Subject: A robotic lawn mower of our own

Hello,

We make components for garden machine brands and have our own tool room, production lines and assembly hall. We now want a complete product: a robotic lawn mower that works unattended inside a boundary wire. Plan for 40,000 a year over several years, at a middle price. The pieces should suit steady production with little handwork. How each is made, and what we buy in, is for you to propose.

It cuts 200 mm wide, at heights from at least 25 to 50 mm that the owner sets without tools and without reaching underneath. The owner also changes the blade without tools. It is rated at 18.5 V and 60 W, and mows for 1.3 hours on a charge. It should mow at 0.4 m/s or faster, climb a 35% slope and turn on the spot. To pass under shrubs and fit our carton it may be 700 mm long, 500 mm wide and 250 mm high, and weigh 10 kg.

It will run into trees and garden furniture at mowing speed many times a day. It must notice, turn away and take no harm. The blade must stand still within 2 s when somebody lifts the mower or presses a stop on top. IEC 60335-2-107 applies. It stays out in the rain, so we ask for IP24. In winter it lies unused for five months with its battery inside, and must start again in spring.

Our dock exists and stays as it is. It has two level prongs, each 20 mm wide and 8 mm thick, centred 135 mm above the ground and 26 mm either side of the centre line. They stand 90 mm out of the dock and give 27 V at up to 2 A. The mower may arrive 25 mm off line.

Please send us a layout and your reasons for it.

Regards,
Head of product development

**Design reasoning**

## What the lawn asks of it

At the 10 kg limit on a 35% slope, the weight pulls back with 98 × 0.33 = 32 N. Rolling in grass, taken as 0.15 of the load, adds 14 N. Two driven wheels of 100 mm radius then need 46 × 0.1 / 2 = 2.3 N m each. A knock at 0.4 m/s carries ½ × 10 × 0.4² = 0.8 J. For a drop off a kerb I let the whole weight come suddenly on one wheel, which doubles it to about 200 N.

## Fitting blade, drives and dock together

Turning on the spot calls for two driven wheels and something that swivels. Four fixed wheels would scrub the turf. A single front caster would stand on the centre line, where the dock's contacts and the wire's pickup belong, and would narrow the stance. So there are two casters, 172 mm apart.

The blade can't lie under the drive axle. The gearmotors' inner ends are 49 mm from the centre line, and the well in which the mowing unit rises has a radius of 53 mm. The blade axis therefore stands 80 mm ahead of the axle. A caster sweeps about 69 mm round its swivel, which is 192 mm from the blade axis: 192 − 100 − 69 leaves 23 mm for the blade's cover and guard.

The drive wheels are 200 mm across. The fenders rise 21 mm above them, so 240 mm wheels would make the mower 261 mm high, over the limit.

## Wheel drives and casters

Each wheel has a bought brushless planetary gearmotor, 42 mm across, rated at 3 N m and 64 rpm. That is 0.67 m/s; while mowing it is held at 0.45 m/s, and in reverse at 0.2 m/s. With 200 N at the middle of the tread, 40 mm from the motor's face, the 12 mm shaft sees 8,000 / 170 = 47 MPa, which is low for C45, which yields at 340 MPa or more. Whether the gearbox's bearings take this load is to be confirmed.

A caster hangs on a one-sided arm of 4 mm steel, so that grass finds no fork to pack into. Its 8 mm pins see about 100 MPa in the same case (200 × 25 / 50). The arm sees about 170 MPa, while its DC01 may yield from 140 MPa, so it must change to a stronger steel such as S355MC and then pass a drop test. Swivel and wheel run on sealed 608 bearings.

## A blade that stops in two seconds

One rigid steel bar, 200 by 30 by 1.5 mm, is ground on both edges of both ends, so it can run either way. A 60 W motor drives it directly at 4,400 rpm (0.13 N m × 461 rad/s = 60 W).

The bar lies under a carrier disc of PA6-GF30. Disc, blade and rotor have an estimated 0.00076 kg m², and braking at 0.24 N m stops them in 0.00076 × 461 / 0.24 = 1.5 s. The disc is 1.8 mm thick outside. At 3 mm it would add 0.00027 kg m² and use up the whole 2 s. A hand nut clamps the bar, and two spring tabs in the disc lock the nut in both directions.

## Setting the height from above

Raising the whole chassis on its wheels would be simple, but would carry the charging slot 40 mm past prongs of fixed height. So only the mowing unit moves: its motor stands in a cup that slides in a tube of the chassis.

Three ramps on a gear carry the cup's three lugs. Three ramps leave each of them under 120° of turn, while eight levels, 45° apart on the knob, take 315°. Gears of 20, 30 and 60 teeth reduce that to 105°. The range is 20 to 60 mm. A rubber bellows closes the well round the cup.

## A hood that gives

Sensing a knock by motor current alone would leave the stiff shell to take it: stopping 0.8 J in 2 mm means 400 N on average. Instead the hood floats. Four soft springs carry it, and two preloaded springs hold it in the middle.

Each centring spring has 70,000 × 2⁴ / (8 × 16³ × 7) = 4.9 N/mm and is fitted 2 mm short, so the pair holds 20 N. The hood's own pull on the slope is about 6 N. Over 12 mm of travel the pair rises to 137 N and takes up 0.94 J. The 9 kg mower at 0.45 m/s brings 0.91 J.

Magnets in the hood, one toward the nose and two behind the drive axle, move over Hall sensors inside the sealed chassis. They report knocks and lifts, and no cable crosses to the hood.

The red stop key is a rocker on the closed deck. Pressing it lifts a magnet away from a two-channel switch underneath, so a lost magnet also stops the mower.

## Meeting the dock

The nose slot is 162 mm wide and leads through a funnel to a throat of 92 by 22 mm. Prongs 25 mm off line still enter the mouth. The funnel's side walls stand only some 13 to 15° off square to them, and with a friction of 0.3 prongs stick below 17°. Two level ribs on each side therefore stand out from these walls, with edges 30° off square, and lead the prongs into the throat. The nose has to swing 20 mm sideways for that, so the wheels drive into the dock with equal torque, not at equal speed. Prongs that meet the ribs also push the hood back, as a knock does. On its way into the dock the mower therefore has its blade stopped, and turns away from a knock only if the 27 V don't follow within 2 s. In the throat the prongs have about 5 mm of play sideways, and its centre post stands 6 mm clear of each. Two sprung bronze plates fill the space behind.

## Energy and a dry case

Five cells in series give 18.5 V. One row holds 5 × 3.7 × 2.3 = 43 Wh, or 0.7 h at 60 W. Two rows give 85 Wh and 1.4 h. The pack's protection switches are also the main switch: they open unless the processor holds them. Asleep, the pack's electronics take at most an estimated 50 µA × 3,600 h = 0.18 Ah of its 4.6 Ah in a winter, besides the cells' own self-discharge.

Gearmotors, pack and all boards but the console's sit between two chassis shells. A foam seal 4.6 mm high is squeezed by 1.3 mm between them. The motor shafts have lip seals. The knob's shaft and the screws that enter the case from outside have O-rings, and a membrane lets the case breathe.

## Making 40,000 a year

The large shells are injection moulded. A thermoformed hood would need its 15 screw bosses added by hand. Hood and panel are ASA for sunlight, the bumpers tough PP, the chassis PP-GF30 for stiffness. Walls have about 1° of draft, ribs and bosses 0.6°. The hood needs one slide, for the nose slot, and the lower chassis one for each motor seat. Caster arms, blade and contacts are stamped in progressive dies. Motors, bearings, lip seals, cells and screws are bought.

## Building and servicing it

Everything goes into or onto the lower chassis: contacts, gearmotors, the gear with the ramps, mowing unit, blade, battery, boards and the other two gears. The front and charging leads run along the walls, and the blade lead has a loop for its 40 mm of travel. Only the stop, console and rain leads cross to the lid, each with a loop that lets it be plugged with the lid 100 mm up. Then come wheels, casters, knob, stop key and, last, the hood. Three screws, driven from below, free the hood again.

## Check against the brief

- Cut 200 mm: met. Heights 20 to 60 mm against 25 to 50 mm, set by hand from above: met. Blade change without tools: met.
- 18.5 V, 60 W: met. 1.3 h: not shown. It is 1.4 h at an average of 60 W in all, but in tall grass the blade alone may take that, so it is to be tested. Above 85 / 1.3 = 65 W the pack needs larger cells.
- Speed 0.45 m/s against 0.4 m/s, and turning on the spot: met. Slope: 2.3 N m needed against 3 N m, so the torque is met. Grip isn't shown: even with all the weight on the drive wheels it takes a friction of 46 / 93 = 0.5, so their real load must be worked out, and grip on wet grass is to be tested.
- Size about 603 by 433 by 221 mm against 700 by 500 by 250 mm: met. Mass 9 kg against 10 kg: met.
- Knocks at mowing speed: not met yet, and to be tested after the change named here. Straight ahead the springs take 0.94 J against 0.91 J, which leaves almost nothing for the push of the drives until they stop. At 3 N m each they add up to 60 N × 12 mm = 0.72 J, so the springs must be stiffer or the travel longer. Sideways the hood only sways by 0.5°, so knocks on a flank while turning are to be tested. Backwards the hood has only 5 mm and takes up 0.22 J, far less than the 0.91 J of full speed. Reversing is therefore held at 0.2 m/s, which brings ½ × 9 × 0.2² = 0.18 J and again leaves little for the push of the drives. The same change must cover this.
- Blade stop 1.5 s against 2 s: met by calculation; to be tested, with the rest of IEC 60335-2-107.
- IP24, winter storage and keeping inside the boundary wire: to be tested.
- Dock: met up to 5 mm off line. At 25 mm: not shown. The ribs stand 30° off square and prongs stick only below 17°, but the side force left to turn the casters must still be worked out. Whether the nose swings over far enough on soft ground is to be tested. The dock's 27 × 2 = 54 W cover the charger's 2 × 20.7 = 41 W: met.
- Volume: the processes suit it. Handwork: each mower has 92 screws, so they are driven at stations that feed and drive them automatically. Price: not costed; this must be done before release.

Two other weak spots remain. Tube and cup both have draft, so the cup's play grows from 0.2 mm a side at the lowest cut to 0.6 mm at the highest, where the blade tips can rock by 1.8 mm. Guide pads with less draft must take up that play. And the wheel drivers' chips reach an estimated 114 °C at a steady 3 N m, against 125 °C allowed; this needs a test on a long climb.

design.py (build123d, millimetres) builds the pieces and their assembly, and ends with product, the parts list, where each made piece names the folder of its shop programs. Its other words: bodies: what moves as one, the first standing still; joins: how the copies of a body hold; joints: a tree, each at 0 in the pose drawn; stops: copies that meet at the end of a range; couples: gears, screws, belts and cables; followers: pushed along until they touch; rolls: how it runs on the floor; springs: their two ends; cables: drawn only; order: each copy with the way it comes from, and how far; show: about six seconds of the product at work; along: threaded on before the wire is fixed; window: a spring in windows of both bodies; slings: cloth or cord fast to two bodies; yearly: how many are made in a year; spec: the ratings, loads, sizes and flows of such a product; drives: what moves each axis. Part 1 of 4:

FILE: design.py
"""Boundary-wire robotic lawn mower: 9 kg, 200 mm cut, 18.5 V."""

import math
from functools import cache

from build123d import *

# Frame: origin on the ground under the drive axle, nose toward -y, the mower's left side on +x.

SIDES = (1, -1)
AXLE_Z = 100
DRAFT, SLIGHT = 1.0, 0.6  # on walls; on ribs, bosses and bores
# Thread-forming screws in plastic: pilot hole, clearance hole and boss for each size
PILOT = {2.9: 2.3, 3.5: 2.8, 3.9: 3.2}
CLEAR = {2.9: 3.2, 3.5: 3.9, 3.9: 4.3}
BOSS = {2.9: 6.2, 3.5: 7.2, 3.9: 8.2}

# Hood
HOOD_WALL = 3.2
HOOD_RIM_Z = 61
HOOD_PLAN = [(0, -360), (48, -354), (90, -340), (129, -317), (161, -285), (185, -239), (202, -186), (212, -115), (212, -35),
             (205, 45), (192, 112), (174, 166), (134, 210), (70, 230), (0, 234)]  # half outline at the bumper's top
SKIRT_FLARE = [(40, 1.4), (70, 0.8), (101, 0), (135, -2.4), (180, -7), (240, -15)]  # height, and how far the skirt stands out there
DOME_X = (0, 60, 110, 160, 200, 240, 280)
DOME = {-440: (105, 101, 93, 78, 62, 44, 24),  # heights over DOME_X, from nose to tail
        -390: (130, 126, 117, 101, 84, 64, 42),
        -340: (153, 149, 139, 122, 104, 82, 58),
        -290: (172, 168, 158, 139, 119, 95, 69),
        -240: (189, 185, 174, 153, 131, 105, 77),
        -180: (206, 201, 189, 167, 144, 117, 87),
        -110: (216, 211, 198, 177, 153, 125, 94),
        -40: (214, 211, 201, 181, 158, 131, 101),
        30: (204, 204, 201, 186, 164, 135, 104),
        100: (184, 185, 185, 176, 158, 135, 108),
        170: (151, 152, 151, 146, 137, 123, 104),
        245: (121, 121, 120, 118, 113, 106, 96),
        310: (100, 100, 99, 98, 95, 91, 86)}
SHOULDER_R = 11
# Fender: angle about the axle from upright, then (x, radius) at its foot, the panel's edge, the ridge and the lip
FENDER = {-78: ((112, 120), (148, 148), (174, 157), (205.5, 120)),
          -58: ((110, 114), (148, 132), (168, 140), (205.5, 118)),
          -40: ((104, 105), (148, 123), (166, 130), (205.5, 117)),
          -20: ((96, 98), (148, 117), (168, 124), (204, 116)),
          0: ((90, 94), (148, 114), (170, 121), (202, 116)),
          20: ((92, 90), (148, 113), (172, 120), (197, 116)),
          40: ((104, 88), (150, 114), (173, 123), (190.5, 117)),
          62: ((118, 92), (152, 119), (172, 129), (186.5, 121)),
          86: ((128, 98), (153, 122), (168, 132), (186.5, 124))}
FENDER_RIDGE_R, FENDER_LIP_R = 6, 5
ARCH_R, ARCH_FOOT, ARCH_X = 107.5, 116, 150
LEDGE_Z = 119  # the low bridge round the tail
TAIL_BLOCK = [(158, 55), (158, 194), (102, 209), (50, 140)]  # foot of a raised tail corner
TAIL_BLOCK_R, TAIL_LEAN, TAIL_EDGE_R = (0, 44, 20, 0), 12, 7
SLOT_Z, SLOT_Y, SLOT_W, SLOT_H = 139, -337, 162, 35
SLOT_LEAN, SLOT_BOW = 0.55, 0.0013  # the slot leans back, and its tips sweep back with the nose
DISH_W, DISH_H, DISH_DEPTH = 222, 62, 15
OPENING = [(0, -28), (14, -21), (35, 7), (62, 56), (86, 112), (99, 160), (102, 196)]
OPENING_BOW, OPENING_LIP, OPENING_BEVEL = 8, 6, (3, 2)
HONEYCOMB_PITCH, HONEYCOMB_RIB, HONEYCOMB_DEPTH, HONEYCOMB_Y = 46, 1.5, 5, -165
HONEYCOMB_ROWS = [(-1.5, -0.5, 0.5, 1.5), (-1, 0, 1), (-1.5, -0.5, 0.5, 1.5)]  # cells across, row by row
GUSSETS = [((74, -346), (70, -332)), ((121, -323), (114, -313)), ((146, -302), (137, -294)),
           ((174, -264), (160, -257)), ((194, -212), (176, -206)), ((206, -164), (186, -160)), ((112, 220), (108, 207)), ((154, 192), (144, 184))]
COMB_PITCH, COMB_RIBS, COMB_DEPTH = 6, (9, 21), 6  # grass combs inside nose and tail
SPRUE_AT, SPRUE_HOLE = (0, -125), 8
PANEL_T, PANEL_GAP, PANEL_EDGE, PANEL_BEVEL = 3.5, 0.2, 1.6, 8
PANEL_NOSE = [(0, -298), (45, -295), (73, -282), (96, -247), (112, -210), (130, -163), (145, -102)]
PANEL_WING = [(145, -102), (147, -50), (147, 0), (146, 45), (139, 88)]
PANEL_NOTCH = [(0, -48), (20, -42), (43, -22), (67, 13), (88, 51), (104, 82), (116, 108)]
PANEL_SCREWS = [(s * x, y, z) for x, y, z in ((70, -240, 173), (122, -150, 177), (108, 50, 185)) for s in SIDES]  # boss tips
BUMPER_TOP_Z, BUMPER_FOOT_Z, BUMPER_WALL = 101, 57.5, 3
BUMPER_IN = (1.3, 1.7)  # the band's inside, out from the hood's outline at its foot and top
FRONT_TOWERS = [(s * x, y, z) for x, y, z in ((46, -344, 96), (176, -233, 108), (199.5, -137, 112)) for s in SIDES]
REAR_TOWERS = [(s * x, y, z) for x, y, z in ((80, 218, 98), (174, 139, 98)) for s in SIDES]
TOWER_D, TOWER_BORE = 13, 8.6
FUNNEL_WALL, THROAT_W, THROAT_H, THROAT_Y, THROAT_Z, FUNNEL_POST = 2.2, 92, 22, -309, 135, 20
FUNNEL_SCREWS, FUNNEL_LUG_T = [(s * 88, -310, 138) for s in SIDES], 2.6
FUNNEL_GUIDE_X, FUNNEL_GUIDE_LEAN, FUNNEL_GUIDE_T, FUNNEL_GUIDE_UP = 41, 30, 1.4, 3  # ribs that lead the prongs in, LEAN degrees off square to them
HOOD_MAGNETS = [(x, y, 141) for x, y in ((0, -260), (128, 88), (-128, 88))]  # one at the nose and two at the tail, each over a Hall sensor
MAGNET_D, MAGNET_H = 10, 4

# Hood mounts: x, y and the spring's seat on the chassis
MOUNTS = [(s * x, y, z) for x, y, z in ((109, -247, 123), (128, 150, 104)) for s in SIDES]
MOUNT_RECESS = 13
MOUNT_SPRING = dict(wire=1.3, outer=17.4, coils=8, free=41, fitted=35)
MOUNT_CAP_D, MOUNT_CAP_T, MOUNT_SPIGOT_D, MOUNT_SPIGOT_H = 19, 2.4, 14.6, 6
BUMP, BACK_BUMP, SWAY, LIFT, SAG = 12, 5, 0.5, 5, 1  # the hood's float: mm astern, mm ahead, degrees sideways, mm up, mm down
CENTRING_SPRING = dict(wire=2, outer=18, coils=7, free=36, fitted=34)
CENTRING_X, CENTRING_Y, CENTRING_SLIT, CENTRING_WALL, CENTRING_FINGER = 111.5, -200, 10.6, 2.2, 12  # their troughs on the front ears
EAR_X, EAR_Y, EAR_END_Y, REAR_EAR = 123, -276, -153, 44  # edges of the chassis's ears under the mounts, which end the float
REAR_WELL_D, REAR_WELL_BACK = 30.6, 2  # the rear springs lean in their wells
KNOCK_RIBS, KNOCK_RIB_Z, KNOCK_OVER = ((106, -345), (124, 225)), 108, 6  # where they leave nose and tail; how far they step over the ears
KNOCK_PAD = 16  # width of the pad in which a front knock rib ends
KEEPER_X, KEEPER_SUNK, KEEPER_WASHER = 131.2, 17, (5.3, 30, 1.5)  # posts beside the front ears, with a washer that reaches under them
GUIDE_Y, GUIDE_Z, GUIDE_POST_D, GUIDE_BUSH_D, GUIDE_FLANGE_D, GUIDE_BUSH_L = 210, 92, 8, 15, 21, 6.5  # the tail guide
FORK_W, FORK_END_Y, FORK_RIB_X = 33, 225, 15  # the fork that it runs in

# Chassis
CHASSIS_WALL, CHASSIS_DRAFT = 3.5, 1.5
CHASSIS_PLAN = [(60, -278), (60, -212), (82, -186), (82, -72), (146, -46), (146, 92), (104, 118), (104, 180)]  # the wall's outside at the seal
CHASSIS_R = 14
FLOOR = [(-300, 96), (-176, 96), (-156, 75), (-10, 75), (-2, 64), (100, 64), (107, 84), (200, 84)]  # underside: y, z
FLOOR_Z, RECESS_X, RECESS_Y = 75, 110, 56
FLANGE_Z, FLANGE_T, SPLIT_Z = 120, 3, 128
GROOVE_W, LIP_T = 5.6, 2.4
SEAL_W, SEAL_H, SEAL_SQUEEZE = 4, 4.6, 1.3
CASE_SCREWS = [(s * x, y) for x, y in ((64, -282), (93.5, -172), (93.5, -96), (134, -63), (131, 114.5), (106, 186), (45, 191.5)) for s in SIDES]
WELL = [(70, 75), (53.2, 81), (52.6, 112)]  # the recess over the mowing unit: radius, z
GUIDE_TUBE = dict(foot=104, top=176, bore=30.75, outside=34.3)
BREATHER_AT, BREATHER_D, BREATHER_HOLE = (0, 138, 84), 30, 8
FLOOR_RIB, FLOOR_RIB_Z, CRADLES = 2.2, 92, (72, 104)
FLOOR_RIBS = [((22, 32), (22, 180)), ((46, 32), (46, 180)), ((104, 32), (104, 122)), ((0, 32), (146, 32)), ((0, 78), (146, 78)), ((0, 122), (104, 122)),
              ((0, 166), (104, 166)), ((44, -122), (82, -140)), ((44, -42), (82, -62))]
STEP_GUSSETS, RAMP_GUSSET_X, TAIL_FOOT_AT, TAIL_FOOT = (15, 45), 5, (91, 167), 13  # under the floor
CABLE_RIBS, CABLE_X, CABLE_Z = (-158, -104), 72, 108
LID_CLIP_X, LID_CLIP_Y, LID_CLIP_Z = 32, 96, 157  # notched ribs that hold the lid's leads clear of the gears
LID_WALL, LID_Z, LID_EAR_T = 3.2, 135, 3
SPINE_PLAN = [(58, -238), (58, -206), (72, -184), (78, 40), (94, 176)]
SPINE_DRAFT, DECK_Z, DECK_EDGE_Y, DECK_SLOPE = 4, 186, 55, 24
COWL_PLAN, COWL_R = [(46, 40), (69, 92)], 10  # the raised deck round the knob, ahead of the console
SPINE_FRONT = [(-250, 166), (-216, 180), (-170, DECK_Z)]

# Wheel drives
WHEEL_R, WHEEL_W, WHEEL_X = 100, 40, 160
RIM_R, RIM_WALL, PAN_R, RIM_RIBS = 92, 3.5, 72, 12
TREAD_R, LUGS, LUG_W, LUG_PAST = 96, 18, 7, 4  # lugs from each edge, which reach past the middle
CAP_R, CAP_WALL, CAP_RING, CAP_DISH, CAP_VANE = 75, 3.4, 7, 4, 1.4
CAP_LEG_R, CAP_LEG_W, CAP_LEG_T, CAP_BARB = 56, 14, 1.8, 0.7
MOTOR_X, GEARMOTOR_D, GEARBOX_L, GEARMOTOR_L = 141, 42, 48, 92
SHAFT_D, SHAFT_FLATS, HUB = 12, 10, (-6, 21)
MOTOR_PCD, MOTOR_PILOT_D, MOTOR_SEAT_T = 36, 20, 3.6
LIP_SEAL = (12, 22, 7)  # ISO 6194 shaft seal, as it sits: shaft, bore, width
SEAL_SUNK, BORE_LEAD, SHAFT_LEAD = 1.4, (1, 20), (1, 25)  # ISO 6194: its depth under the mouth; length and angle, and depth and angle, of the lead-ins
SEALED_HOLE, HEAD_RING, HEAD_GROOVE = 4.2, (4, 1), (6.5, 0.78)  # M4 sealing screws: hole, O-ring (bore, cord) and its groove under the head

# Casters
CASTER_X, CASTER_Y, CASTER_TRAIL = 86, -252, 26
CASTER_R, CASTER_W, CASTER_RIM_R, CASTER_RIM_W = 42, 40, 37, 31
ARM_T, ARM_W, ARM_Z, ARM_X, ARM_BEND_R = 4, 18, 87, 25, 6
PIN_D, PIN_COLLAR_D, PIN_COLLAR_T, PIN_SPAN, PIN_END = 8, 12, 3, 28.1, 3.5
CLIP_GROOVE, CLIP_GROOVE_W, CLIP_T, CLIP_BACK, CLIP_LUG = 7.6, 0.9, 0.8, 1.5, 3.2  # DIN 471 circlip 8 x 0.8
BUSH_CLIP = (12, 23, 1.3)  # DIN 6799: groove, outside, thickness
BEARING, BEARING_SEAT = (8, 22, 7), 21.95  # 608-2RS, shut in by a shoulder and the pin; the seat's crush ribs are drawn as a plain bore
BEARING_Z = (94, 115)
PLUG_D, PLUG_H = 22.4, 3

# Mowing unit, whose heights count from the blade's edge
BLADE_Y, BLADE_TURN = -80, -40
CUT_LOW, CUT_HIGH, LEVELS, LEVEL = 20, 60, 8, 4
CUT_Z = CUT_LOW + (CUT_HIGH - CUT_LOW) * LEVEL / (LEVELS - 1)
BLADE_L, BLADE_W, BLADE_T, BLADE_CRANK, BLADE_FLAT, BLADE_RAMP, BLADE_BEND_R = 200, 30, 1.5, 8, 46, 30, 4
BLADE_BORE, BLADE_CORNER_R, BLADE_EDGE_L, BLADE_BEVEL, PEG_R, PEG_D = 8.2, 1, 34, 25, 34, 6.8
DISC_R, DISC_WALL, DISC_RIM_Z, DISC_HUB_Z = 105, 3, 4.5, 22
DISC_RIM_T = 1.8  # thin outside: disc, blade and rotor have 0.00076 kg m2, which 0.24 N m stops in 1.5 s
DISC_Z = BLADE_CRANK + BLADE_T
TAB_R, TAB_T, TAB_SLOT, TAB_SPAN = (24.5, 33), 3, 2, 96
LOCK_R, LOCK_AT, LOCK_D, LOCK_DEPTH = 28, 120, 5, 1.8  # a tab's peg in the hand nut's flange
NUT_R, NUT_FLANGE_T, NUT_NOTCHES, NUT_STAR_R, NUT_LOBES, NUT_H = 29, 2.6, 18, 22, 6, 12
BRASS_NUT = (8, 13, 6.8)  # ISO 4032 M8
GUARD_R, GUARD_WALL, GUARD_Z, GUARD_SKIRT_Z, GUARD_TOP_Z = 130, 3.5, 14, -4, 23
GUARD_SCREW_R, GUARD_SCREW_AT = 25.5, (90, 200, 340)  # unevenly spaced, so that the guard fits one way only
GUARD_FRONT = [(0, -121), (34, -116), (68, -99), (100, -88), (118, -94), (135, -84)]
GUARD_TEETH = [(16, -128), (50, -112), (85, -99)]
CUP_Z, CUP_R, CUP_H, CUP_WALL, CUP_DRAFT = 32, 30, 82, 2.6, SLIGHT
CUP_LUG_W, CUP_LUG_H, CUP_LUG_R, CUP_KEY_W = 4.4, 7, 39, 7.4  # the rear lug has a wider root, so that the cup fits one way only
BLADE_MOTOR_D, BLADE_MOTOR_L, BLADE_MOTOR_PCD = 52, 64, 38
BELLOWS_WALL, BELLOWS_R, BELLOWS_FOLDS = 0.8, (35, 46), 4  # 50 Shore A: 4 N stretch it to the lowest level, and the unit weighs 12 N
BELLOWS_CUFF, BELLOWS_CUFF_T, BELLOWS_GRIP, BELLOWS_BEAD = 8, 2.4, 0.4, 0.8  # two beads keep the tie on the cuff
BELLOWS_FLANGE_R, BELLOWS_FLANGE_T, BELLOWS_SQUEEZE = 52.3, 2, 0.4
RING_R, RING_LAND, RING_SEAT_Z, RING_EAR_W, RING_EAR_T, RING_SCREW_R = (49.5, 52), 1.5, 97, 10, 4, 57  # clamps that flange under the well's roof
TIE_W, TIE_T, TIE_HEAD, TIE_BITE = 3.6, 1.2, (4.6, 6.4, 6.2), 0.3  # cable tie round the bellows' cuff

# Height adjuster: knob, pinion, idler, and a gear with three helical ramps that carry the cup
KNOB_Y, KNOB_D, KNOB_Z, KNOB_H, KNOB_WALL, KNOB_STEP = 60, 56, 196, 14, 2.4, 45
KNOB_RINGS, KNOB_RING_W, KNOB_RING_DEPTH = (15.2, 24.6), 0.9, 0.4  # grooves round its top
MODULE, BACKLASH, GEAR_Z, GEAR_W = 2, 0.3, 116, 8
PINION_TEETH, IDLER_TEETH, CAM_TEETH = 20, 30, 60
IDLER_Y = KNOB_Y - MODULE * (PINION_TEETH + IDLER_TEETH) / 2
GEAR_POST_D, KNOB_SHAFT_D, KNOB_SPIGOT_D, KNOB_SPIGOT_FLAT = 9, 12.5, 9, 7.8
RAMP_R, RAMP_T, RAMPS = 35.2, 2.6, 3
RAMP_TURN = KNOB_STEP * (LEVELS - 1) * PINION_TEETH / CAM_TEETH
LUG_LOW_Z = CUT_LOW + CUP_Z + CUP_H - CUP_LUG_H
KNOB_BEARING_L, KNOB_RING = 14.4, (12, 2)  # O-ring on the knob's shaft: bore, cord
# ISO 3601-2 lead-ins for that ring: their angle, the radii at their foot and mouth, and their lengths on the shaft and on the rim of its recess
KNOB_LEAD_ANGLE, KNOB_LEAD_R, KNOB_SHAFT_LEAD, KNOB_RECESS_LEAD = 20, (2, 0.3), 1.5, 1
PEDESTAL_R, DETENT_R, DETENT_BALL, DETENT_DEPTH = 27, 19, 5, 1.2
KNOB_STOP_R, KNOB_STOP_H, KNOB_RIB_T = (21.6, 25), 6, 2.3  # a block on the pedestal ends the knob's turn both ways
DETENT_SPRING = dict(wire=0.6, outer=4.8, coils=8, free=16, fitted=12)

# Stop key and console
KEY_PLAN, KEY_FOOT_Z, KEY_TOP_Z, KEY_WALL, KEY_Y = [(11, -11), (24, 17), (15, 27)], 192, 207, 2.2, 7
KEY_FLANGE = [(8.4, -101), (12, -21), (22, -17), (30, 4)]  # it runs on under the hood as the magnet's arm
KEY_PIVOT_Y, KEY_PIVOT_Z, KEY_PIVOT_D, KEY_TILT = -28, KEY_FOOT_Z + KEY_WALL / 2, 4, 6
KEY_MAGNET_Y, KEY_FLOOR, KEY_RIB_X, KEY_RIB_Z = -92, 1, 5, 188
KEY_POSTS, KEY_POST_D, KEY_POST_Z, KEY_SADDLE_X = [(s * 20, KEY_PIVOT_Y) for s in SIDES], 7, KEY_PIVOT_Z + KEY_PIVOT_D / 2 + 0.2, 13.8
KEY_SPRING = dict(wire=1.0, outer=17, coils=3, free=26, fitted=KEY_TOP_Z - KEY_WALL - DECK_Z)
REED_BODY, REED_PITCH, REED_Z = (40, 16, 6), 30, DECK_Z - LID_WALL  # 55 mT at its middle with the key up, 13 mT with the key down
CONSOLE_Y, CONSOLE_L, CONSOLE_HALF, CONSOLE_H, CONSOLE_WALL = 132, 80, (62, 80), 13, 2.2
GASKET_GAP, GASKET_T, GASKET_W, GASKET_OUT, CONSOLE_R = 1, 1.5, 4, 0.5, 7
CONSOLE_SCREWS = [(s * x, y) for x, y in ((55, -32), (68, 24)) for s in SIDES]
CONSOLE_BOARD, CONSOLE_BOARD_Z = [(-49, -35), (49, -35), (62, 17), (62, 34), (-62, 34), (-62, 17)], 3
CONSOLE_BOARD_SCREWS = [(s * x, y) for x, y in ((43, -29), (56, 28)) for s in SIDES]
DISPLAY_AT, DISPLAY, WINDOW, WINDOW_R, WINDOW_T = (6, -11), (66, 38, 5), (60, 32), 3, 1
KEYS, KEY_D = [(-37, 12), (-37, 28), (-29, 20), (-45, 20), (8, 20), (34, 20)], 6.4  # four arrows, OK and back
KEYMAT_POSTS = [(x, 20) for x in (-37, -10, 21)]
FLAP_WALL, FLAP_GAP, FLAP_Z, FLAP_HINGE, FLAP_HEEL, FLAP_OPEN = 2, 1, 15, (35, 7), 7.4, 75
FLAP_CHEEK, HINGE_PIN, HINGE_LUG = 4, (3, 12), 11  # ISO 8746 grooved pins
RAIN_PINS = [(x, 80, DECK_Z) for x in (37, 48)]  # two bare screw heads beside the knob
CONTACT_X, CONTACT_W, CONTACT_T, CONTACT_Y, CONTACT_RISE, CONTACT_SLIT = 26, 34, 0.6, -292, 54, 1  # they fill the throat of the nose slot
CONTACT_SCREW_Y, CONTACT_R, CONTACT_HEEL, CONTACT_FINGER, CONTACT_FRAME_H = -268, 2, 6, 36, 4  # their legs lie in two cells under the nose
SLEEVE, SLEEVE_WASHER = (4.3, 7, 5), (4.3, 9, 0.8)  # brass: the screw clamps contact, sleeve, washer and lug, and no plastic
FACE_RING, FACE_GROOVE = (7, 1.5), (10.6, 1.2)  # O-ring round the sleeve, and its recess
TERMINAL_PAD, TERMINAL_T, TERMINAL_L = 1, 0.75, 17

# Battery and boards
BOARD_T = 1.6
CELL_D, CELL_L, CELL_PITCH = 18.4, 65, 19.8  # 18650
BATTERY_Y, BATTERY_Z = -186, 102
CELLS = [((k - 2) * CELL_PITCH, s * CELL_PITCH / 2) for k in range(5) for s in SIDES]
HOLDER_H, HOLDER_LEDGE, HOLDER_EAR, HOLDER_EAR_T, HOLDER_PILLAR_D = 14, 2.5, (30, 33), 2.5, 9.6
STRIP_T, STRIP_W, STRIP_END, STRIP_R, STRIP_HOLE = 0.3, 29, 9, 2, 3
MAIN_BOARD, MAIN_BOARD_AT = (186, 92), (0, 126, 104)
MAIN_BOARD_SCREWS = [(s * x, y) for x, y in ((64, 17), (86, -39)) for s in SIDES]
CHARGE_PIN_HOLE = 1.7
FRONT_BOARD, FRONT_BOARD_AT, FRONT_BOARD_SCREWS = (104, 26), (0, -250, 122), [(s * 30, 0) for s in SIDES]
LIFT_BOARD, LIFT_BOARDS_AT = (18, 28), [(x, y - 11, FRONT_BOARD_AT[2]) for x, y, z in HOOD_MAGNETS[1:]]
LIFT_SCREW_Y, LIFT_PEG_Y, LIFT_LEAD_Y, LIFT_CORE_R = 3, -3.5, -10.5, 7.6  # each stands on a three-sided tower
PACK_BOARD, PACK_BOARD_SCREWS = (84, 56), [(s * 10, s * 23) for s in SIDES]
FRONT_LEAD_AT, CONSOLE_LEAD_AT, PACK_LEAD_AT, PACK_END_X = (-38, 9), (0, 11), (-24, 20), 38
# Wires that come from below pass through the pack board; those from above lie on pads, so that no wire's end points at a link
PACK_WIRES, PACK_WIRE_HOLE = [(s * PACK_END_X, 0) for s in SIDES] + [(PACK_LEAD_AT[0], PACK_LEAD_AT[1] - s * 4) for s in SIDES], 2.1
SENSE_WIRES = [((k - 1.5) * CELL_PITCH, 2.5) for k in range(4)]
INSULATOR, INSULATOR_R, INSULATOR_T, INSULATOR_HOLE = (94, 32), 6, 0.5, 3
# Headers with their plugs: pitch, rows, ways in a row, amperes and size. No two kinds mate
CONNECTORS = {"Battery connector": (4.2, 2, 3, 9, (13.8, 9.6, 20)), "Power connector": (4.2, 2, 4, 9, (18, 9.6, 20)),
              "Blade connector": (4.2, 2, 5, 9, (22.2, 9.6, 20)), "Charge connector": (3.96, 1, 2, 7, (7.9, 8.5, 16.5)),
              "Rain connector": (2.5, 1, 2, 3, (7.4, 5.8, 11)), "Stop connector": (2.5, 1, 4, 3, (12.4, 5.8, 11)),
              "Signal connector": (2.5, 1, 6, 3, (17.4, 5.8, 11)), "Front connector": (2.5, 1, 7, 3, (19.9, 5.8, 11)),
              "Lift connector": (2, 1, 4, 2, (9.9, 4.5, 8))}
MAIN_PLUGS = {"left": ("Power connector", (72, -20)), "right": ("Power connector", (-72, -20)), "blade": ("Blade connector", (42, -35)),
              "battery": ("Battery connector", (-44, -35)), "charge": ("Charge connector", (84, 4)), "front": ("Front connector", (-80, 4)),
              "console": ("Signal connector", (0, 39)), "stop": ("Stop connector", (-32, 39)), "rain": ("Rain connector", (32, 39)),
              "left lift": ("Lift connector", (86, -9)), "right lift": ("Lift connector", (-86, -9))}


def tan(degrees):
    return math.tan(math.radians(degrees))


def polar(r, degrees):
    return r * math.cos(math.radians(degrees)), r * math.sin(math.radians(degrees))


def mirrored(half):
    """A half outline that starts on the centre line, with its other half before it."""
    return [(-x, *rest) for x, *rest in half[:0:-1]] + list(half)


def both_sides(half):
    """The corners on +x from nose to tail, and their mirror images on the way back."""
    return list(half) + [(-x, y) for x, y in half[::-1]]


def oblong(width, length, x=0, y=0):
    return [(x + a * width / 2, y + b * length / 2) for a, b in ((1, -1), (1, 1), (-1, 1), (-1, -1))]


def outset(points, by, closed=True):
    """An anticlockwise outline with its sides moved outward."""
    out, n = [], len(points)
    for k, p in enumerate(points):
        p, before, after = Vector(p), Vector(points[k - 1]), Vector(points[(k + 1) % n])
        a = (p - before if closed or k else after - p).normalized()
        b = (after - p if closed or k < n - 1 else p - before).normalized()
        way = (a + b) / (1 + a.dot(b))
        out.append((p.X + by * way.Y, p.Y - by * way.X))
    return out


def rounded(points, radii=0, plane=Plane.XY, out=0.0):
    """An anticlockwise polygon with rounded corners, moved outward by out, as a wire."""
    edges, ends, points, n = [], [], outset(points, out), len(points)
    for k, r in enumerate(radii if isinstance(radii, (list, tuple)) else [radii] * n):
        p = Vector(points[k])
        a, b = (Vector(points[k - 1]) - p).normalized(), (Vector(points[(k + 1) % n]) - p).normalized()
        half = math.radians(a.get_angle(b)) / 2
        r = max(r + out * math.copysign(1, b.cross(a).Z), 0.3) if r else 0
        run = r / math.tan(half)
        ends.append((p + a * run, p + (a + b).normalized() * (r / math.sin(half) - r) if r else p, p + b * run, r))
    for k, (start, middle, end, r) in enumerate(ends):
        if r:
            edges.append(Edge.make_three_point_arc(start, middle, end))
        edges.append(Edge.make_line(end, ends[(k + 1) % n][0]))
    return plane * Wire(edges)


def prism(points, radii, z0, z1, draft=DRAFT, out=0.0, plane=Plane.XY):
    """A rounded polygon at z0, drawn to z1 with draft; it widens if the draft is negative."""
    return Solid.make_loft([rounded(points, radii, plane.offset(z0), out), rounded(points, radii, plane.offset(z1), out - abs(z1 - z0) * tan(draft))],
                           ruled=True)


def peg(at, d, height, draft=0.0, way=(0, 0, 1)):
    """A boss, pin or hole of diameter d at its start; it runs against way if height is negative."""
    plane = Plane(at, z_dir=Vector(way) * math.copysign(1, height))
    return Solid.make_cone(d / 2, d / 2 - abs(height) * tan(draft), abs(height), plane) if draft else Solid.make_cylinder(d / 2, abs(height), plane)


def pilot(mouth, size, depth):
    """The hole for a thread-forming screw, with its lead-in."""
    return peg(mouth, PILOT[size] + 0.05, depth, SLIGHT).fuse(peg(mouth, PILOT[size] + 1, math.copysign(0.7, depth), 45))


def screw_boss(tip, size, length, depth=None):
    """A boss for a thread-forming screw, from its tip to its root."""
    return peg(tip, BOSS[size], length, -SLIGHT).cut(pilot(tip, size, math.copysign(depth or length, length)))


def magnet_seat(mouth, depth):
    """A seat to bond the magnet in, with a lead-in, and a cored hole behind it."""
    return peg(mouth, MAGNET_D + 0.1, MAGNET_H).fuse(peg(mouth, MAGNET_D + 0.8, 1.5, 18), peg(mouth, MAGNET_D - 1.2, depth, SLIGHT))


def rib(a, b, z_tip, z_root, t, tip_a=None, tip_b=None, draft=SLIGHT):
    """An upright rib from a to b, t thick at its tip; a gusset if the tip is shorter than the root."""
    across = Vector(a[1] - b[1], b[0] - a[0]).normalized()
    faces = []
    for p, q, z, half in ((tip_a or a, tip_b or b, z_tip, t / 2), (a, b, z_root, t / 2 + abs(z_root - z_tip) * tan(draft))):
        short = (Vector(q) - Vector(p)).normalized() * abs(z_root - z) * tan(draft)
        p, q = Vector(*p, z) + short, Vector(*q, z) - short
        faces.append(Wire.make_polygon([p - across * half, q - across * half, q + across * half, p + across * half]))
    return Solid.make_loft(faces, ruled=True)


def slab(x, y, z):
    """The box between two values each of x, y and z."""
    return Solid.make_box(abs(x[1] - x[0]), abs(y[1] - y[0]), abs(z[1] - z[0]), Plane((min(x), min(y), min(z))))


def across(profile, radii=0, out=0.0, half=300):
    """An anticlockwise outline of (y, z), drawn right across the mower."""
    return Solid.extrude(Face(rounded(profile, radii, Plane.YZ.offset(-half), out)), (2 * half, 0, 0))


def turned(profile, radii=0, angle=360):
    """An outline of (radius, z), revolved about z."""
    return Solid.revolve(Face(rounded(profile, radii, Plane.XZ)), angle, Axis.Z)


def spun(shape, count, start=0):
    return [shape.rotate(Axis.Z, start + 360 * k / count) for k in range(count)]


def with_flat(d, flat, z0, z1):
    """A drafted round with a flat on +x, flat thick across it."""
    return peg((0, 0, z0), d, z1 - z0, SLIGHT).cut(prism(oblong(d, 2 * d, flat), 0, z0, z1, -SLIGHT))


def two_flats(z0, z1, play=0.0):
    """The hole for the end of a motor shaft."""
    half = (SHAFT_FLATS + play) / 2
    return peg((0, 0, z0), SHAFT_D + play, z1 - z0) & slab((-half, half), (-SHAFT_D, SHAFT_D), (z0, z1))


def motor_shaft(back, shoulder, end):
    """A shaft with two flats from shoulder to end. A seal's lip slides on over the chamfer and the ramps in which the flats run out."""
    (depth, angle), r, flat = SHAFT_LEAD, SHAFT_D / 2, SHAFT_FLATS / 2
    run = math.copysign(1 / tan(angle), end - back)
    shaft = turned([(0, back), (r, back), (r, end - depth * run), (r - depth, end), (0, end)])
    side = [(flat, end + run), (flat, shoulder), (flat + 2, shoulder - 2 * run), (flat + 2, end + run)]
    return shaft.cut(*spun(Solid.extrude(Face(rounded(side, 0, Plane.XZ.offset(-r))), (0, -SHAFT_D, 0)), 2))


def steps(points):
    """Chord lengths along points, as a spline's parameters."""
    run = [0]
    for a, b in zip(points, points[1:]):
        run.append(run[-1] + math.dist(a, b))
    return run


def gear_outline(teeth):
    """Involute spur teeth of 20 degrees, one of them on +x."""
    pitch = MODULE * teeth / 2
    base, root, tip = pitch * math.cos(math.radians(20)), pitch - 1.25 * MODULE, pitch + MODULE
    involute = lambda r: math.degrees(math.tan(math.acos(base / r)) - math.acos(base / r))
    half = lambda r: math.degrees((math.pi * MODULE - BACKLASH) / 4 / pitch) + involute(pitch) - involute(max(r, base))
    radii, edges = [root + (tip - root) * f for f in (0, 0.3, 0.55, 0.8, 1)], []
    for k in range(teeth):
        at, step = 360 * k / teeth, 360 / teeth
        edges += [Edge.make_spline([polar(r, at - half(r)) for r in radii]),
                  Edge.make_three_point_arc(polar(tip, at - half(tip)), polar(tip, at), polar(tip, at + half(tip))),
                  Edge.make_spline([polar(r, at + half(r)) for r in radii[::-1]]),
                  Edge.make_three_point_arc(polar(root, at + half(root)), polar(root, at + step / 2), polar(root, at + step - half(root)))]
    return Face(Wire(edges))


# The hood's skin. Each body takes out: 0 for the outer face, negative for a face that far under it.

def plan_ring(out, z):
    """The hood's outline moved out; its seam lies in a wheel opening."""
    ring = mirrored(HOOD_PLAN)[1:]
    ring = ring[5:] + ring[:5]
    return Wire([Edge.make_spline([(x, y, z) for x, y in outset(ring, out)], periodic=True, parameters=steps(ring + ring[:1]))])


@cache
def skirt(out):
    return Solid.make_loft([plan_ring(flare + out, z) for z, flare in SKIRT_FLARE])


@cache
def dome(out):
    ys, rows = list(DOME), []
    for j, y in enumerate(ys):
        before, after, half = ys[max(j - 1, 0)], ys[min(j + 1, len(ys) - 1)], []
        for i, x in enumerate(DOME_X):
            a, b = max(i - 1, 0), min(i + 1, len(DOME_X) - 1)
            sideways = (DOME[y][b] - DOME[y][a]) / (DOME_X[b] - DOME_X[a]) if i else 0
            lengthwise = (DOME[after][i] - DOME[before][i]) / (after - before)
            half.append((x, y, DOME[y][i] + out * math.hypot(1, sideways, lengthwise)))
        rows.append(mirrored(half))
    return Solid.extrude(Face.make_surface_from_array_of_points(rows, tol=0.001, min_deg=3, max_deg=3), (0, 0, -260))


@cache
def fenders(out):
    sections = []
    for angle, (foot, edge, ridge, lip) in FENDER.items():
        plane = Plane((0, 0, AXLE_Z), (1, 0, 0), (0, *polar(1, 180 - angle)))
        sections.append(rounded([(foot[0], 30), (lip[0] + 8, 30), lip, ridge, edge, foot], (0, 0, FENDER_LIP_R, FENDER_RIDGE_R, 0, 0), plane, out))
    left = Solid.make_loft(sections)
    return left, left.mirror(Plane.YZ)


def ledge(out):
    """What is taken off the tail, round and between its two raised corners."""
    front = TAIL_BLOCK[0][1]
    corners = (both_sides(TAIL_BLOCK) + [(-250, front), (-250, 280), (250, 280), (250, front)])[::-1]
    radii = (0, 0, 0, 0, *TAIL_BLOCK_R, *TAIL_BLOCK_R[::-1])
    return prism(corners, radii, LEDGE_Z + out, 200, -TAIL_LEAN, -out * (1 - tan(TAIL_LEAN)))


def lens(width, height, y, lean=0.0, bow=0.0, z=SLOT_Z):
    """The nose slot's outline: a pointed oval."""
    flat = [(width / 2 * c, height / 2 * s * (0.8 + 0.2 * s * s)) for c, s in (polar(1, a) for a in range(0, 360, 15))]
    return Wire([Edge.make_spline([(x, y + lean * up + bow * x * x, z + up) for x, up in flat], periodic=True, parameters=list(range(25)))])


def dish(out):
    """The hollow round the nose slot."""
    back = SLOT_Y - 1.5 * out
    return Solid.make_loft([lens(DISH_W + 20, DISH_H + 30, -410),
                            lens(DISH_W - out, DISH_H - out, back - DISH_DEPTH, SLOT_LEAN, SLOT_BOW * 1.6),
                            lens(SLOT_W - 4, SLOT_H - 3, back + 1, SLOT_LEAN, SLOT_BOW),
                            lens(20, 6, back + 3, SLOT_LEAN)], ruled=True)


def nose_slot():
    return Solid.make_loft([lens(SLOT_W + 2, SLOT_H + 2, -370), lens(SLOT_W - 0.5, SLOT_H - 0.5, -312)], ruled=True)


@cache
def skin(out):
    body = (dome(out) & skirt(out)).solid()
    body = body.fillet(SHOULDER_R + out, [e for e in body.edges() if e.bounding_box().min.Z > BUMPER_TOP_Z])
    body = body.cut(ledge(out)).solid()
    body = body.fillet(TAIL_EDGE_R + out, [e for e in body.edges() if e.bounding_box().min.Z > LEDGE_Z + 2 and e.bounding_box().min.Y > TAIL_BLOCK[0][1]])
    return body.cut(dish(out)).fuse(*fenders(out)).solid()


def arches(grow=0.0):
    """The wheel openings, whose sides spread downward."""
    z, y = polar(ARCH_R + grow, 76)
    foot = [(ARCH_X, y, AXLE_Z + z), (ARCH_X, ARCH_FOOT + grow, 30), (ARCH_X, -ARCH_FOOT - grow, 30), (ARCH_X, -y, AXLE_Z + z)]
    side = Face(Wire([Edge.make_three_point_arc(foot[3], (ARCH_X, 0, AXLE_Z + ARCH_R + grow), foot[0]), *map(Edge.make_line, foot, foot[1:])]))
    left = Solid.extrude(side, (160, 0, 0))
    return left, left.mirror(Plane.YZ)


def opening(out, draft=-DRAFT):
    """The V opening round the controls."""
    rings, edge = [], mirrored(OPENING)
    for z in (LEDGE_Z - 8, 230):
        points = [(x, y, z) for x, y in outset(edge, out + (z - 170) * tan(draft), closed=False)]
        tail = Edge.make_three_point_arc(points[-1], (0, points[-1][1] + OPENING_BOW, z), points[0])
        rings.append(Wire([Edge.make_spline(points, parameters=steps(edge)), tail]))
    return Solid.make_loft(rings, ruled=True)


def opening_bevel():
    """The chamfer round the opening."""
    (width, depth), edge, rings = OPENING_BEVEL, mirrored(OPENING), []
    for out, height in ((-3, lambda x, y: LEDGE_Z + 4), (-width / 2, lambda x, y: hood_z(x, y) - 1.5 * depth), (2 * width, lambda x, y: hood_z(x, y) + depth),
                        (2 * width + 1, lambda x, y: 230)):
        points = [(x, y, height(x, y)) for x, y in outset(edge, out, closed=False)]
        rings.append(Wire([Edge.make_spline(points, parameters=steps(edge)), Edge.make_line(points[-1], points[0])]))
    return Solid.make_loft(rings, ruled=True)


@cache
def crest(out):
    """Dome and fenders, which the panel lies on."""
    return dome(out).fuse(*fenders(out)).solid()


def hood_z(x, y):
    return max(p.Z for p, _ in crest(0).find_intersection_points(Axis((x, y, 0), (0, 0, 1))))


def mount_top(seat):
    """The underside of the hood's boss on a mount."""
    return seat + MOUNT_SPRING["fitted"] + MOUNT_CAP_T


def centring_z():
    """The axis of a centring spring, which lies on the edges of the slit in its trough."""
    return FLANGE_Z + FLANGE_T + math.sqrt(CENTRING_SPRING["outer"] ** 2 - CENTRING_SLIT ** 2) / 2


def keeper_tip(s):
    return s * KEEPER_X, MOUNTS[0][1], FLANGE_Z - LIFT


def honeycomb():
    """Shallow ribs that stiffen the crown, with an ejector pad at each knot."""
    walls = set()
    for row, cells in enumerate(HONEYCOMB_ROWS):
        for k in cells:
            x, y = k * HONEYCOMB_PITCH, HONEYCOMB_Y + row * HONEYCOMB_PITCH * math.sqrt(3) / 2
            corners = [(round(x + u, 2), round(y + v, 2)) for u, v in (polar(HONEYCOMB_PITCH / math.sqrt(3), a) for a in range(30, 450, 60))]
            walls |= {tuple(sorted(pair)) for pair in zip(corners, corners[1:])}
    knots = {p: Vector(*p, hood_z(*p) - HOOD_WALL - HONEYCOMB_DEPTH) for p in sorted({p for wall in walls for p in wall})}
    parts = [peg(tuple(tip - (0, 0, 1)), 3.2, 12, -SLIGHT) for tip in knots.values()]
    for a, b in ((knots[p], knots[q]) for p, q in sorted(walls)):
        side = Vector(a.Y - b.Y, b.X - a.X).normalized()
        section = [side * (s * (HONEYCOMB_RIB / 2 + up * tan(0.6))) + (0, 0, up) for s, up in ((-1, 0), (1, 0), (1, 10), (-1, 10))]
        parts.append(Solid.extrude(Face(Wire.make_polygon([a + p for p in section])), b - a))
    return parts[0].fuse(*parts[1:])


def hood_fittings():
    """Bosses and ribs inside the hood, which rise into its wall."""
    parts = [screw_boss(tip, 3.9, 70) for tip in FRONT_TOWERS + REAR_TOWERS]
    parts += [screw_boss(tip, 3.5, 25) for tip in FUNNEL_SCREWS]
    parts += [peg((x, y, mount_top(z)), MOUNT_RECESS + 4.6, 30, -DRAFT) for x, y, z in MOUNTS]
    parts += [peg((x, y, z - HOOD_WALL), BOSS[3.5] + 5, 25, -DRAFT) for x, y, z in PANEL_SCREWS]
    parts += [peg(tip, MAGNET_D + 4, 50, -SLIGHT).cut(magnet_seat(tip, 50)) for tip in HOOD_MAGNETS]
    post = (0, GUIDE_Y, GUIDE_Z - GUIDE_BUSH_L - LIFT)
    parts.append(peg(post, GUIDE_POST_D - 0.3, 20, -SLIGHT).fuse(peg((0, GUIDE_Y, GUIDE_Z + 2 + SAG), GUIDE_POST_D + 3, 30, -DRAFT)).cut(pilot(post, 3.9, 45)))
    for s in SIDES:
        for (ax, ay), (bx, by) in GUSSETS:
            a, b = (s * ax, ay), (s * bx, by)
            parts.append(rib(a, b, HOOD_RIM_Z + 4, 160, 1.2, tip_b=(a[0] + 0.2 * (b[0] - a[0]), a[1] + 0.2 * (b[1] - a[1]))))
        # Stepped ribs that meet the chassis's ears at the end of the float or under a hand's weight; the front ones end in a pad
        edges = (EAR_Y, MOUNTS[2][1] + REAR_EAR / 2)
        ends = (edges[0] - BUMP - 0.85, edges[1] + BACK_BUMP - 0.35)
        for (x, y), edge, end, root in zip(KNOCK_RIBS, edges, ends, (170, 155)):
            over = edge - math.copysign(KNOCK_OVER, y)
            parts += [rib((s * x, y), (s * x, end), KNOCK_RIB_Z, root, 1.4),
                      rib((s * x, end + math.copysign(10, y)), (s * x, over), FLANGE_Z + FLANGE_T + 2 * SAG, root, 2)]
        parts.append(rib(*[(s * KNOCK_RIBS[0][0] + k * KNOCK_PAD / 2, ends[0]) for k in SIDES], KNOCK_RIB_Z, 170, 1.4))
        # A rib whose two fingers reach over the ends of a centring spring, and the braced keeper post
        half, top = CENTRING_SPRING["fitted"] / 2, centring_z() + CENTRING_SPRING["outer"] / 2 + 2 * SAG
        window = [(half + 1.7, FLANGE_Z - 2), (half + 0.22, FLANGE_Z + 1), (half, top)]
        fork = rib(*[(s * CENTRING_X, CENTRING_Y + k * (half + CENTRING_FINGER + 0.8)) for k in SIDES], FLANGE_Z - 1, 195, 2)
        parts.append(fork.cut(across([(CENTRING_Y + y, z) for y, z in both_sides(window)])))
        x, y, z = keeper_tip(s)
        post = peg((x, y, z), BOSS[3.9], 55, -SLIGHT).cut(peg((x, y, z), KEEPER_WASHER[0], KEEPER_SUNK, SLIGHT), pilot((x, y, z + KEEPER_SUNK), 3.9, 55))
        parts += [post, rib((s * (KEEPER_X + 3), y), (s * 195, y), z + 2, 170, 1.4)]
    for end, (tip, beside), count in zip((-1, 1), (HOOD_PLAN[:2], HOOD_PLAN[:-3:-1]), COMB_RIBS):
        for x in ((k - count // 2) * COMB_PITCH for k in range(count)):
            wall = tip[1] - end * HOOD_WALL - (tip[1] - beside[1]) * (x / beside[0]) ** 2
            if end < 0 or abs(x) > FORK_W / 2 + 1:
                parts.append(rib((x, wall + end * 4), (x, wall - end * COMB_DEPTH), HOOD_RIM_Z + 1, LEDGE_Z, 1.2))
    return parts


@cache
def hood_moulding():
    lip = (opening(HOOD_WALL - 1, 0.6) & slab((-200, 200), (-60, 150), (100, 240)) & dome(-HOOD_WALL / 2)).cut(dome(-HOOD_WALL - OPENING_LIP))
    room = skin(-HOOD_WALL).cut(*hood_fittings(), honeycomb(), lip)
    with BuildPart() as hood:
        add(skin(0))
        add(room, mode=Mode.SUBTRACT)
        add([slab((-300, 300), (-400, 300), (0, HOOD_RIM_Z)), *arches(), opening(0), nose_slot()], mode=Mode.SUBTRACT)
        add(opening_bevel(), mode=Mode.SUBTRACT)
        add([peg((x, y, mount_top(z) + HOOD_WALL), MOUNT_RECESS - 0.4, 30, -DRAFT) for x, y, z in MOUNTS], mode=Mode.SUBTRACT)
        add([peg((x, y, mount_top(z) - 1), CLEAR[3.9], 5) for x, y, z in MOUNTS], mode=Mode.SUBTRACT)
        add([peg(tip, BOSS[3.5] + 0.5, 25, -DRAFT) for tip in PANEL_SCREWS], mode=Mode.SUBTRACT)
        add([peg(tip, CLEAR[3.5], -4) for tip in PANEL_SCREWS], mode=Mode.SUBTRACT)
    return hood.part


def make_hood():
    """The sprue is drilled out; the panel hides the hole."""
    with BuildPart() as hood:
        add(hood_moulding())
        add(peg((*SPRUE_AT, 190), SPRUE_HOLE, 40), mode=Mode.SUBTRACT)
    return hood.part


def panel_ring(out, height):
    """The panel's outline moved out, at the height that a function of x and y gives."""
    runs = [mirrored(PANEL_NOSE), PANEL_WING, [PANEL_WING[-1], PANEL_NOTCH[-1]], mirrored(PANEL_NOTCH)[::-1]]
    runs += [[(-x, y) for x, y in run[::-1]] for run in (runs[2], runs[1])]
    moved, edges, k = outset([p for run in runs for p in run[:-1]], out), [], 0
    for run in runs:
        points = [(x, y, height(x, y)) for x, y in (moved + moved[:1])[k:k + len(run)]]
        edges.append(Edge.make_spline(points, parameters=steps(run)))
        k += len(run) - 1
    return Wire(edges)


@cache
def make_panel():
    edge = Solid.make_loft([panel_ring(1.5, lambda x, y: 140), panel_ring(0, lambda x, y: hood_z(x, y) + PANEL_EDGE),
                            panel_ring(-PANEL_BEVEL, lambda x, y: hood_z(x, y) + PANEL_T + 2), panel_ring(-PANEL_BEVEL - 1, lambda x, y: 240)], ruled=True)
    bosses = [screw_boss(tip, 3.5, 30) for tip in PANEL_SCREWS]
    with BuildPart() as panel:
        add(edge)
        add(crest(PANEL_T), mode=Mode.INTERSECT)
        add(crest(PANEL_GAP).cut(*bosses), mode=Mode.SUBTRACT)
    return panel.part


def band(*levels):
    """The hood's outline moved out, through levels of (out, z)."""
    return Solid.make_loft([plan_ring(out, z) for out, z in levels], ruled=True)


def bumper(towers, end):
    """A band round the hood's skirt, with a lip under its rim and towers that are screwed to its bosses."""
    foot, top = (b + BUMPER_WALL for b in BUMPER_IN)
    floor = BUMPER_FOOT_Z + BUMPER_WALL
    with BuildPart() as run:
        add(band((foot - 2, BUMPER_FOOT_Z), (foot, BUMPER_FOOT_Z + 3), (top, BUMPER_TOP_Z - 1.5), (top - 1.2, BUMPER_TOP_Z)))
        add([band((BUMPER_IN[0], floor), (BUMPER_IN[1], BUMPER_TOP_Z + 1)), band((0.6 - HOOD_WALL, 50), (1 - HOOD_WALL, 70))], mode=Mode.SUBTRACT)
        add(prism(oblong(600, 2 * ARCH_FOOT - 3), 0, 50, 110), mode=Mode.SUBTRACT)
        add(slab((-300, 300), (0, -end * 400), (0, 200)), mode=Mode.SUBTRACT)
        add([peg((x, y, BUMPER_FOOT_Z), TOWER_D + 7.5, BUMPER_WALL - 0.2, DRAFT) for x, y, z in towers])
        add([peg((x, y, z), TOWER_D, floor - 1 - z, -SLIGHT) for x, y, z in towers])
        add([peg((x, y, z - BUMPER_WALL), TOWER_BORE, -60, -SLIGHT) for x, y, z in towers], mode=Mode.SUBTRACT)
        add([peg(tip, CLEAR[3.9], -4) for tip in towers], mode=Mode.SUBTRACT)
    return run.part


def make_front_bumper():
    return bumper(FRONT_TOWERS, -1)


def make_rear_bumper():
    return bumper(REAR_TOWERS, 1)


def funnel_body(out, through=0.0):
    width, height, z = SLOT_W + 2 * out, SLOT_H - 5 + 2 * out, SLOT_Z - 2.5
    throat = (THROAT_W + 5 * out, THROAT_H + 2.2 * out)
    return Solid.make_loft([lens(width + 2, height + 1.4, -365 - through, z=z), lens(width, height, SLOT_Y + 9.5 + out / 2, SLOT_LEAN, SLOT_BOW, z),
                            lens(*throat, THROAT_Y - FUNNEL_WALL + 0.6 * out, z=THROAT_Z),
                            lens(throat[0] - 0.2, throat[1] - 0.2, THROAT_Y + through, z=THROAT_Z)], ruled=True)

def funnel_guides():
    """Two level ribs on each side, along whose edges prongs that arrive off line slide into the throat."""
    x, y = FUNNEL_GUIDE_X, THROAT_Y - FUNNEL_WALL
    lane = prism(both_sides([(x + 50, y - 50 * tan(FUNNEL_GUIDE_LEAN)), (x, y), (x, THROAT_Y + 20)]), 0, THROAT_Z - 10, THROAT_Z + 10, 0)
    return [prism(oblong(60, FUNNEL_GUIDE_T, s * 60, THROAT_Z + k * FUNNEL_GUIDE_UP), 0, 26 - THROAT_Y, -THROAT_Y - 9, -SLIGHT, plane=Plane.XZ).cut(lane)
            for s in SIDES for k in SIDES]


def make_nose_funnel():
    with BuildPart() as funnel:
        add(funnel_body(FUNNEL_WALL))
        for x, y, z in FUNNEL_SCREWS:
            lug = oblong(28, FUNNEL_LUG_T - 0.12, x - math.copysign(8, x), z - FUNNEL_LUG_T / 2)
            add(prism(lug, 0, -y - 6, -y + 22, -SLIGHT, plane=Plane.XZ))
            add([peg((x, y, z + 1), CLEAR[3.5], -5), slab((x - CLEAR[3.5] / 2, x + CLEAR[3.5] / 2), (y, y + 8), (z - 4, z + 1))], mode=Mode.SUBTRACT)
        add([funnel_body(0, 0.3).cut(*funnel_guides()), dish(-HOOD_WALL - 0.6)], mode=Mode.SUBTRACT)
        add(slab((-FUNNEL_POST / 2, FUNNEL_POST / 2), (THROAT_Y - FUNNEL_WALL, THROAT_Y), (THROAT_Z - THROAT_H / 2 - 1, THROAT_Z + THROAT_H / 2 + 1)))
    return funnel.part


def make_mount_cap():
    """Its spigot sits in the top of a mount spring; the hood is screwed on top."""
    r, boss = MOUNT_SPIGOT_D / 2, BOSS[3.9] / 2
    with BuildPart() as cap:
        with BuildSketch(Plane.XZ):
            Polygon((PILOT[3.9] / 2 + 0.03, MOUNT_CAP_T - 0.5), (PILOT[3.9] / 2 - 0.1, -11), (boss - 0.12, -11), (boss, 0), (r - 1.8, 0),
                    (r - 1.6, -MOUNT_SPIGOT_H),
                    (r - 0.7, -MOUNT_SPIGOT_H), (r - 0.08, 1 - MOUNT_SPIGOT_H), (r, 0), (MOUNT_CAP_D / 2, 0), (MOUNT_CAP_D / 2, MOUNT_CAP_T),
                    (PILOT[3.9] / 2 + 0.5, MOUNT_CAP_T), align=None)
        revolve(axis=Axis.Z)
    return cap.part


def make_guide_bush():
    """Runs in the slot at the chassis's tail, over a clip; the hood's post rises and turns in it."""
    bore, r, groove, foot = GUIDE_POST_D / 2 + 0.15, GUIDE_BUSH_D / 2, BUSH_CLIP[0] / 2, -GUIDE_BUSH_L
    upper, lower = -FLANGE_T - 0.2, -FLANGE_T - 0.25 - BUSH_CLIP[2]
    with BuildPart() as bush:
        with BuildSketch(Plane.XZ):
            Polygon((bore, foot), (r - 0.4, foot), (r, foot + 0.4), (r, lower), (groove, lower), (groove, upper), (r, upper), (r, 0),
                    (GUIDE_FLANGE_D / 2, 0), (GUIDE_FLANGE_D / 2, 2), (bore + 0.4, 2), (bore, 1.6), align=None)
        revolve(axis=Axis.Z)
    return bush.part


def coil_spring(spring):
    with BuildPart() as coil:
        with BuildSketch():
            Circle(spring["outer"] / 2)
            Circle(spring["outer"] / 2 - spring["wire"], mode=Mode.SUBTRACT)
        extrude(amount=spring["fitted"])
    return coil.part


def make_mount_spring():
    return coil_spring(MOUNT_SPRING)


def make_centring_spring():
    return coil_spring(CENTRING_SPRING)


# The sealed chassis

def outline(z0, z1, draft, out):
    """The chassis's outline, moved out by out at z0, and drawn to z1."""
    return prism(both_sides(CHASSIS_PLAN), CHASSIS_R, z0, z1, draft, out)


def ring_screws():
    return [polar(RING_SCREW_R, a) for a in range(45, 360, 90)]


def ring_ears(z0, z1, draft, out=0.0):
    """The four ears of the bellows ring, or the pockets for them."""
    root, tip = RING_R[0] - 2, RING_SCREW_R + RING_EAR_W / 2
    return spun(prism(oblong(tip - root, RING_EAR_W, (root + tip) / 2), (4, 4, 0, 0), z0, z1, draft, out), len(ring_screws()), 45)


@cache
def tub(out, top=FLANGE_Z + FLANGE_T):
    """The lower chassis as a solid, at its outer face (0) or that far inside it."""
    under = across([(FLOOR[0][0], 30), (FLOOR[-1][0], 30), *FLOOR[::-1]], (0, 0, 0, 3, 6, 6, 3, 10, 10, 0), -out)
    recess = prism(oblong(2 * RECESS_X, 100, 0, RECESS_Y - 50), 10, FLOOR_Z - out, 55, -15, -out * (1 - tan(15)))
    well = outset([(0, 72), (WELL[0][0] + 8.4, 72), *WELL[1:], (0, WELL[-1][1])], -out)
    well = turned([(0, 72), *well[1:-1], (0, well[-1][1])]).fuse(*ring_ears(RING_SEAT_Z - out, 72, -DRAFT, 0.5 - out)).moved(Pos(0, BLADE_Y))
    return outline(top, 56, CHASSIS_DRAFT, out + (top - FLANGE_Z) * tan(CHASSIS_DRAFT)).cut(under, recess, well).solid()


def on_board(at, holes):
    return [(at[0] + x, at[1] + y, at[2]) for x, y in holes]


def pack_screws():
    return [(s * HOLDER_EAR[0], s * HOLDER_EAR[1]) for s in SIDES]


def pack_bosses():
    return [(x, BATTERY_Y + y, BATTERY_Z + HOLDER_H - HOLDER_LEDGE - HOLDER_EAR_T) for x, y in pack_screws()]


def board_towers():
    return [(x, y, z - 10) for x, y, z in on_board(MAIN_BOARD_AT, MAIN_BOARD_SCREWS) + on_board(FRONT_BOARD_AT, FRONT_BOARD_SCREWS)]


def lift_towers(out, down=0.0):
    """The cores of the towers under the lift boards, or a face that far outside them."""
    corners = [polar(LIFT_CORE_R, a) for a in (30, 150, 270)]
    return [Pos(x, y + LIFT_SCREW_Y) * prism(corners, 2, z - 10 - down, 62, -DRAFT, out) for x, y, z in LIFT_BOARDS_AT]


def rear_wells(grow, top, floor=0.0):
    """The wells of the rear mount springs, from top down to floor under their seats."""
    return [peg((x, y + REAR_WELL_BACK, top), REAR_WELL_D + grow, z - floor - top, 6) for x, y, z in MOUNTS[2:]]


def contact_screws():
    return [(s * CONTACT_X, CONTACT_SCREW_Y, FLOOR[0][1]) for s in SIDES]


def guide_slots(top):
    """The three slots of the guide tube, which key the cup's lugs."""
    return [prism(oblong(14, width + 0.6, CUP_R + 2), 0, LUG_LOW_Z - 0.3, top, -SLIGHT).rotate(Axis.Z, 90 + 360 * k / RAMPS)
            for k, width in enumerate((CUP_KEY_W, CUP_LUG_W, CUP_LUG_W))]


def motor_screws():
    return [polar(MOTOR_PCD / 2, a) for a in range(45, 360, 90)]


def floor_ribs():
    """Ribs across the floor, cradles under the gearmotors, and notched ribs that carry the leads along the walls."""
    ribs = [rib((s * a[0], a[1]), (s * b[0], b[1]), FLOOR_RIB_Z, 62, FLOOR_RIB) for a, b in FLOOR_RIBS for s in SIDES if a[0] > 0]
    ribs += [rib((-b[0], a[1]), b, FLOOR_RIB_Z, 62, FLOOR_RIB) for a, b in FLOOR_RIBS if a[0] <= 0]
    motors = peg((-MOTOR_X, 0, AXLE_Z), GEARMOTOR_D + 0.3, 2 * MOTOR_X, 0, (1, 0, 0))
    for s in SIDES:
        ribs += [rib((s * x, -26), (s * x, 32), FLOOR_RIB_Z, 62, FLOOR_RIB).cut(motors) for x in CRADLES]
        for y in CABLE_RIBS:
            notch = prism(oblong(5.4, 10, s * CABLE_X, y), 0, CABLE_Z - 3, 120, -DRAFT)
            ribs.append(rib((s * (CABLE_X - 6), y), (s * 84, y), CABLE_Z + 6, 70, 1.8).cut(notch))
    return ribs


def outer_ribs():
    """Under the floor: two cells for the contacts' legs, gussets at both steps, a foot at each tail corner and a cross under each spring well."""
    nose, tail, back = FLOOR[0][1], FLOOR[-1][1], CONTACT_SCREW_Y + CONTACT_HEEL + 1.3
    cheeks = [CONTACT_X + k * (CONTACT_W / 2 + 1.2) for k in SIDES]
    ribs = [rib((-cheeks[0] - 0.8, back), (cheeks[0] + 0.8, back), nose - CONTACT_FRAME_H, nose + 1, 1.8)]
    for s, (x, y, seat) in zip(SIDES, MOUNTS[2:]):
        ribs += [rib((s * u, CHASSIS_PLAN[0][1] + 1.2), (s * u, back), nose - CONTACT_FRAME_H, nose + 1, 1.8) for u in cheeks]
        ribs.append(rib((s * RAMP_GUSSET_X, -192), (s * RAMP_GUSSET_X, -156), FLOOR_Z + 3, nose + 1, 1.8, tip_a=(s * RAMP_GUSSET_X, -166)))
        ribs += [rib((s * u, 98), (s * u, 117), FLOOR[4][1] + 3, tail + 1, 1.8, tip_b=(s * u, 102)) for u in STEP_GUSSETS]
        foot = oblong(TAIL_FOOT, TAIL_FOOT, s * TAIL_FOOT_AT[0], TAIL_FOOT_AT[1])
        ribs.append(prism(foot, 3, tail + 1, tail - 3).cut(prism(foot, 3, tail + 1, tail - 3, -DRAFT, -2)))
        ribs += [Pos(x, y + REAR_WELL_BACK) * arm for arm in spun(rib((-1, 0), (15, 0), seat - 8, seat - 2, 1.8), 4, 45)]
    return ribs
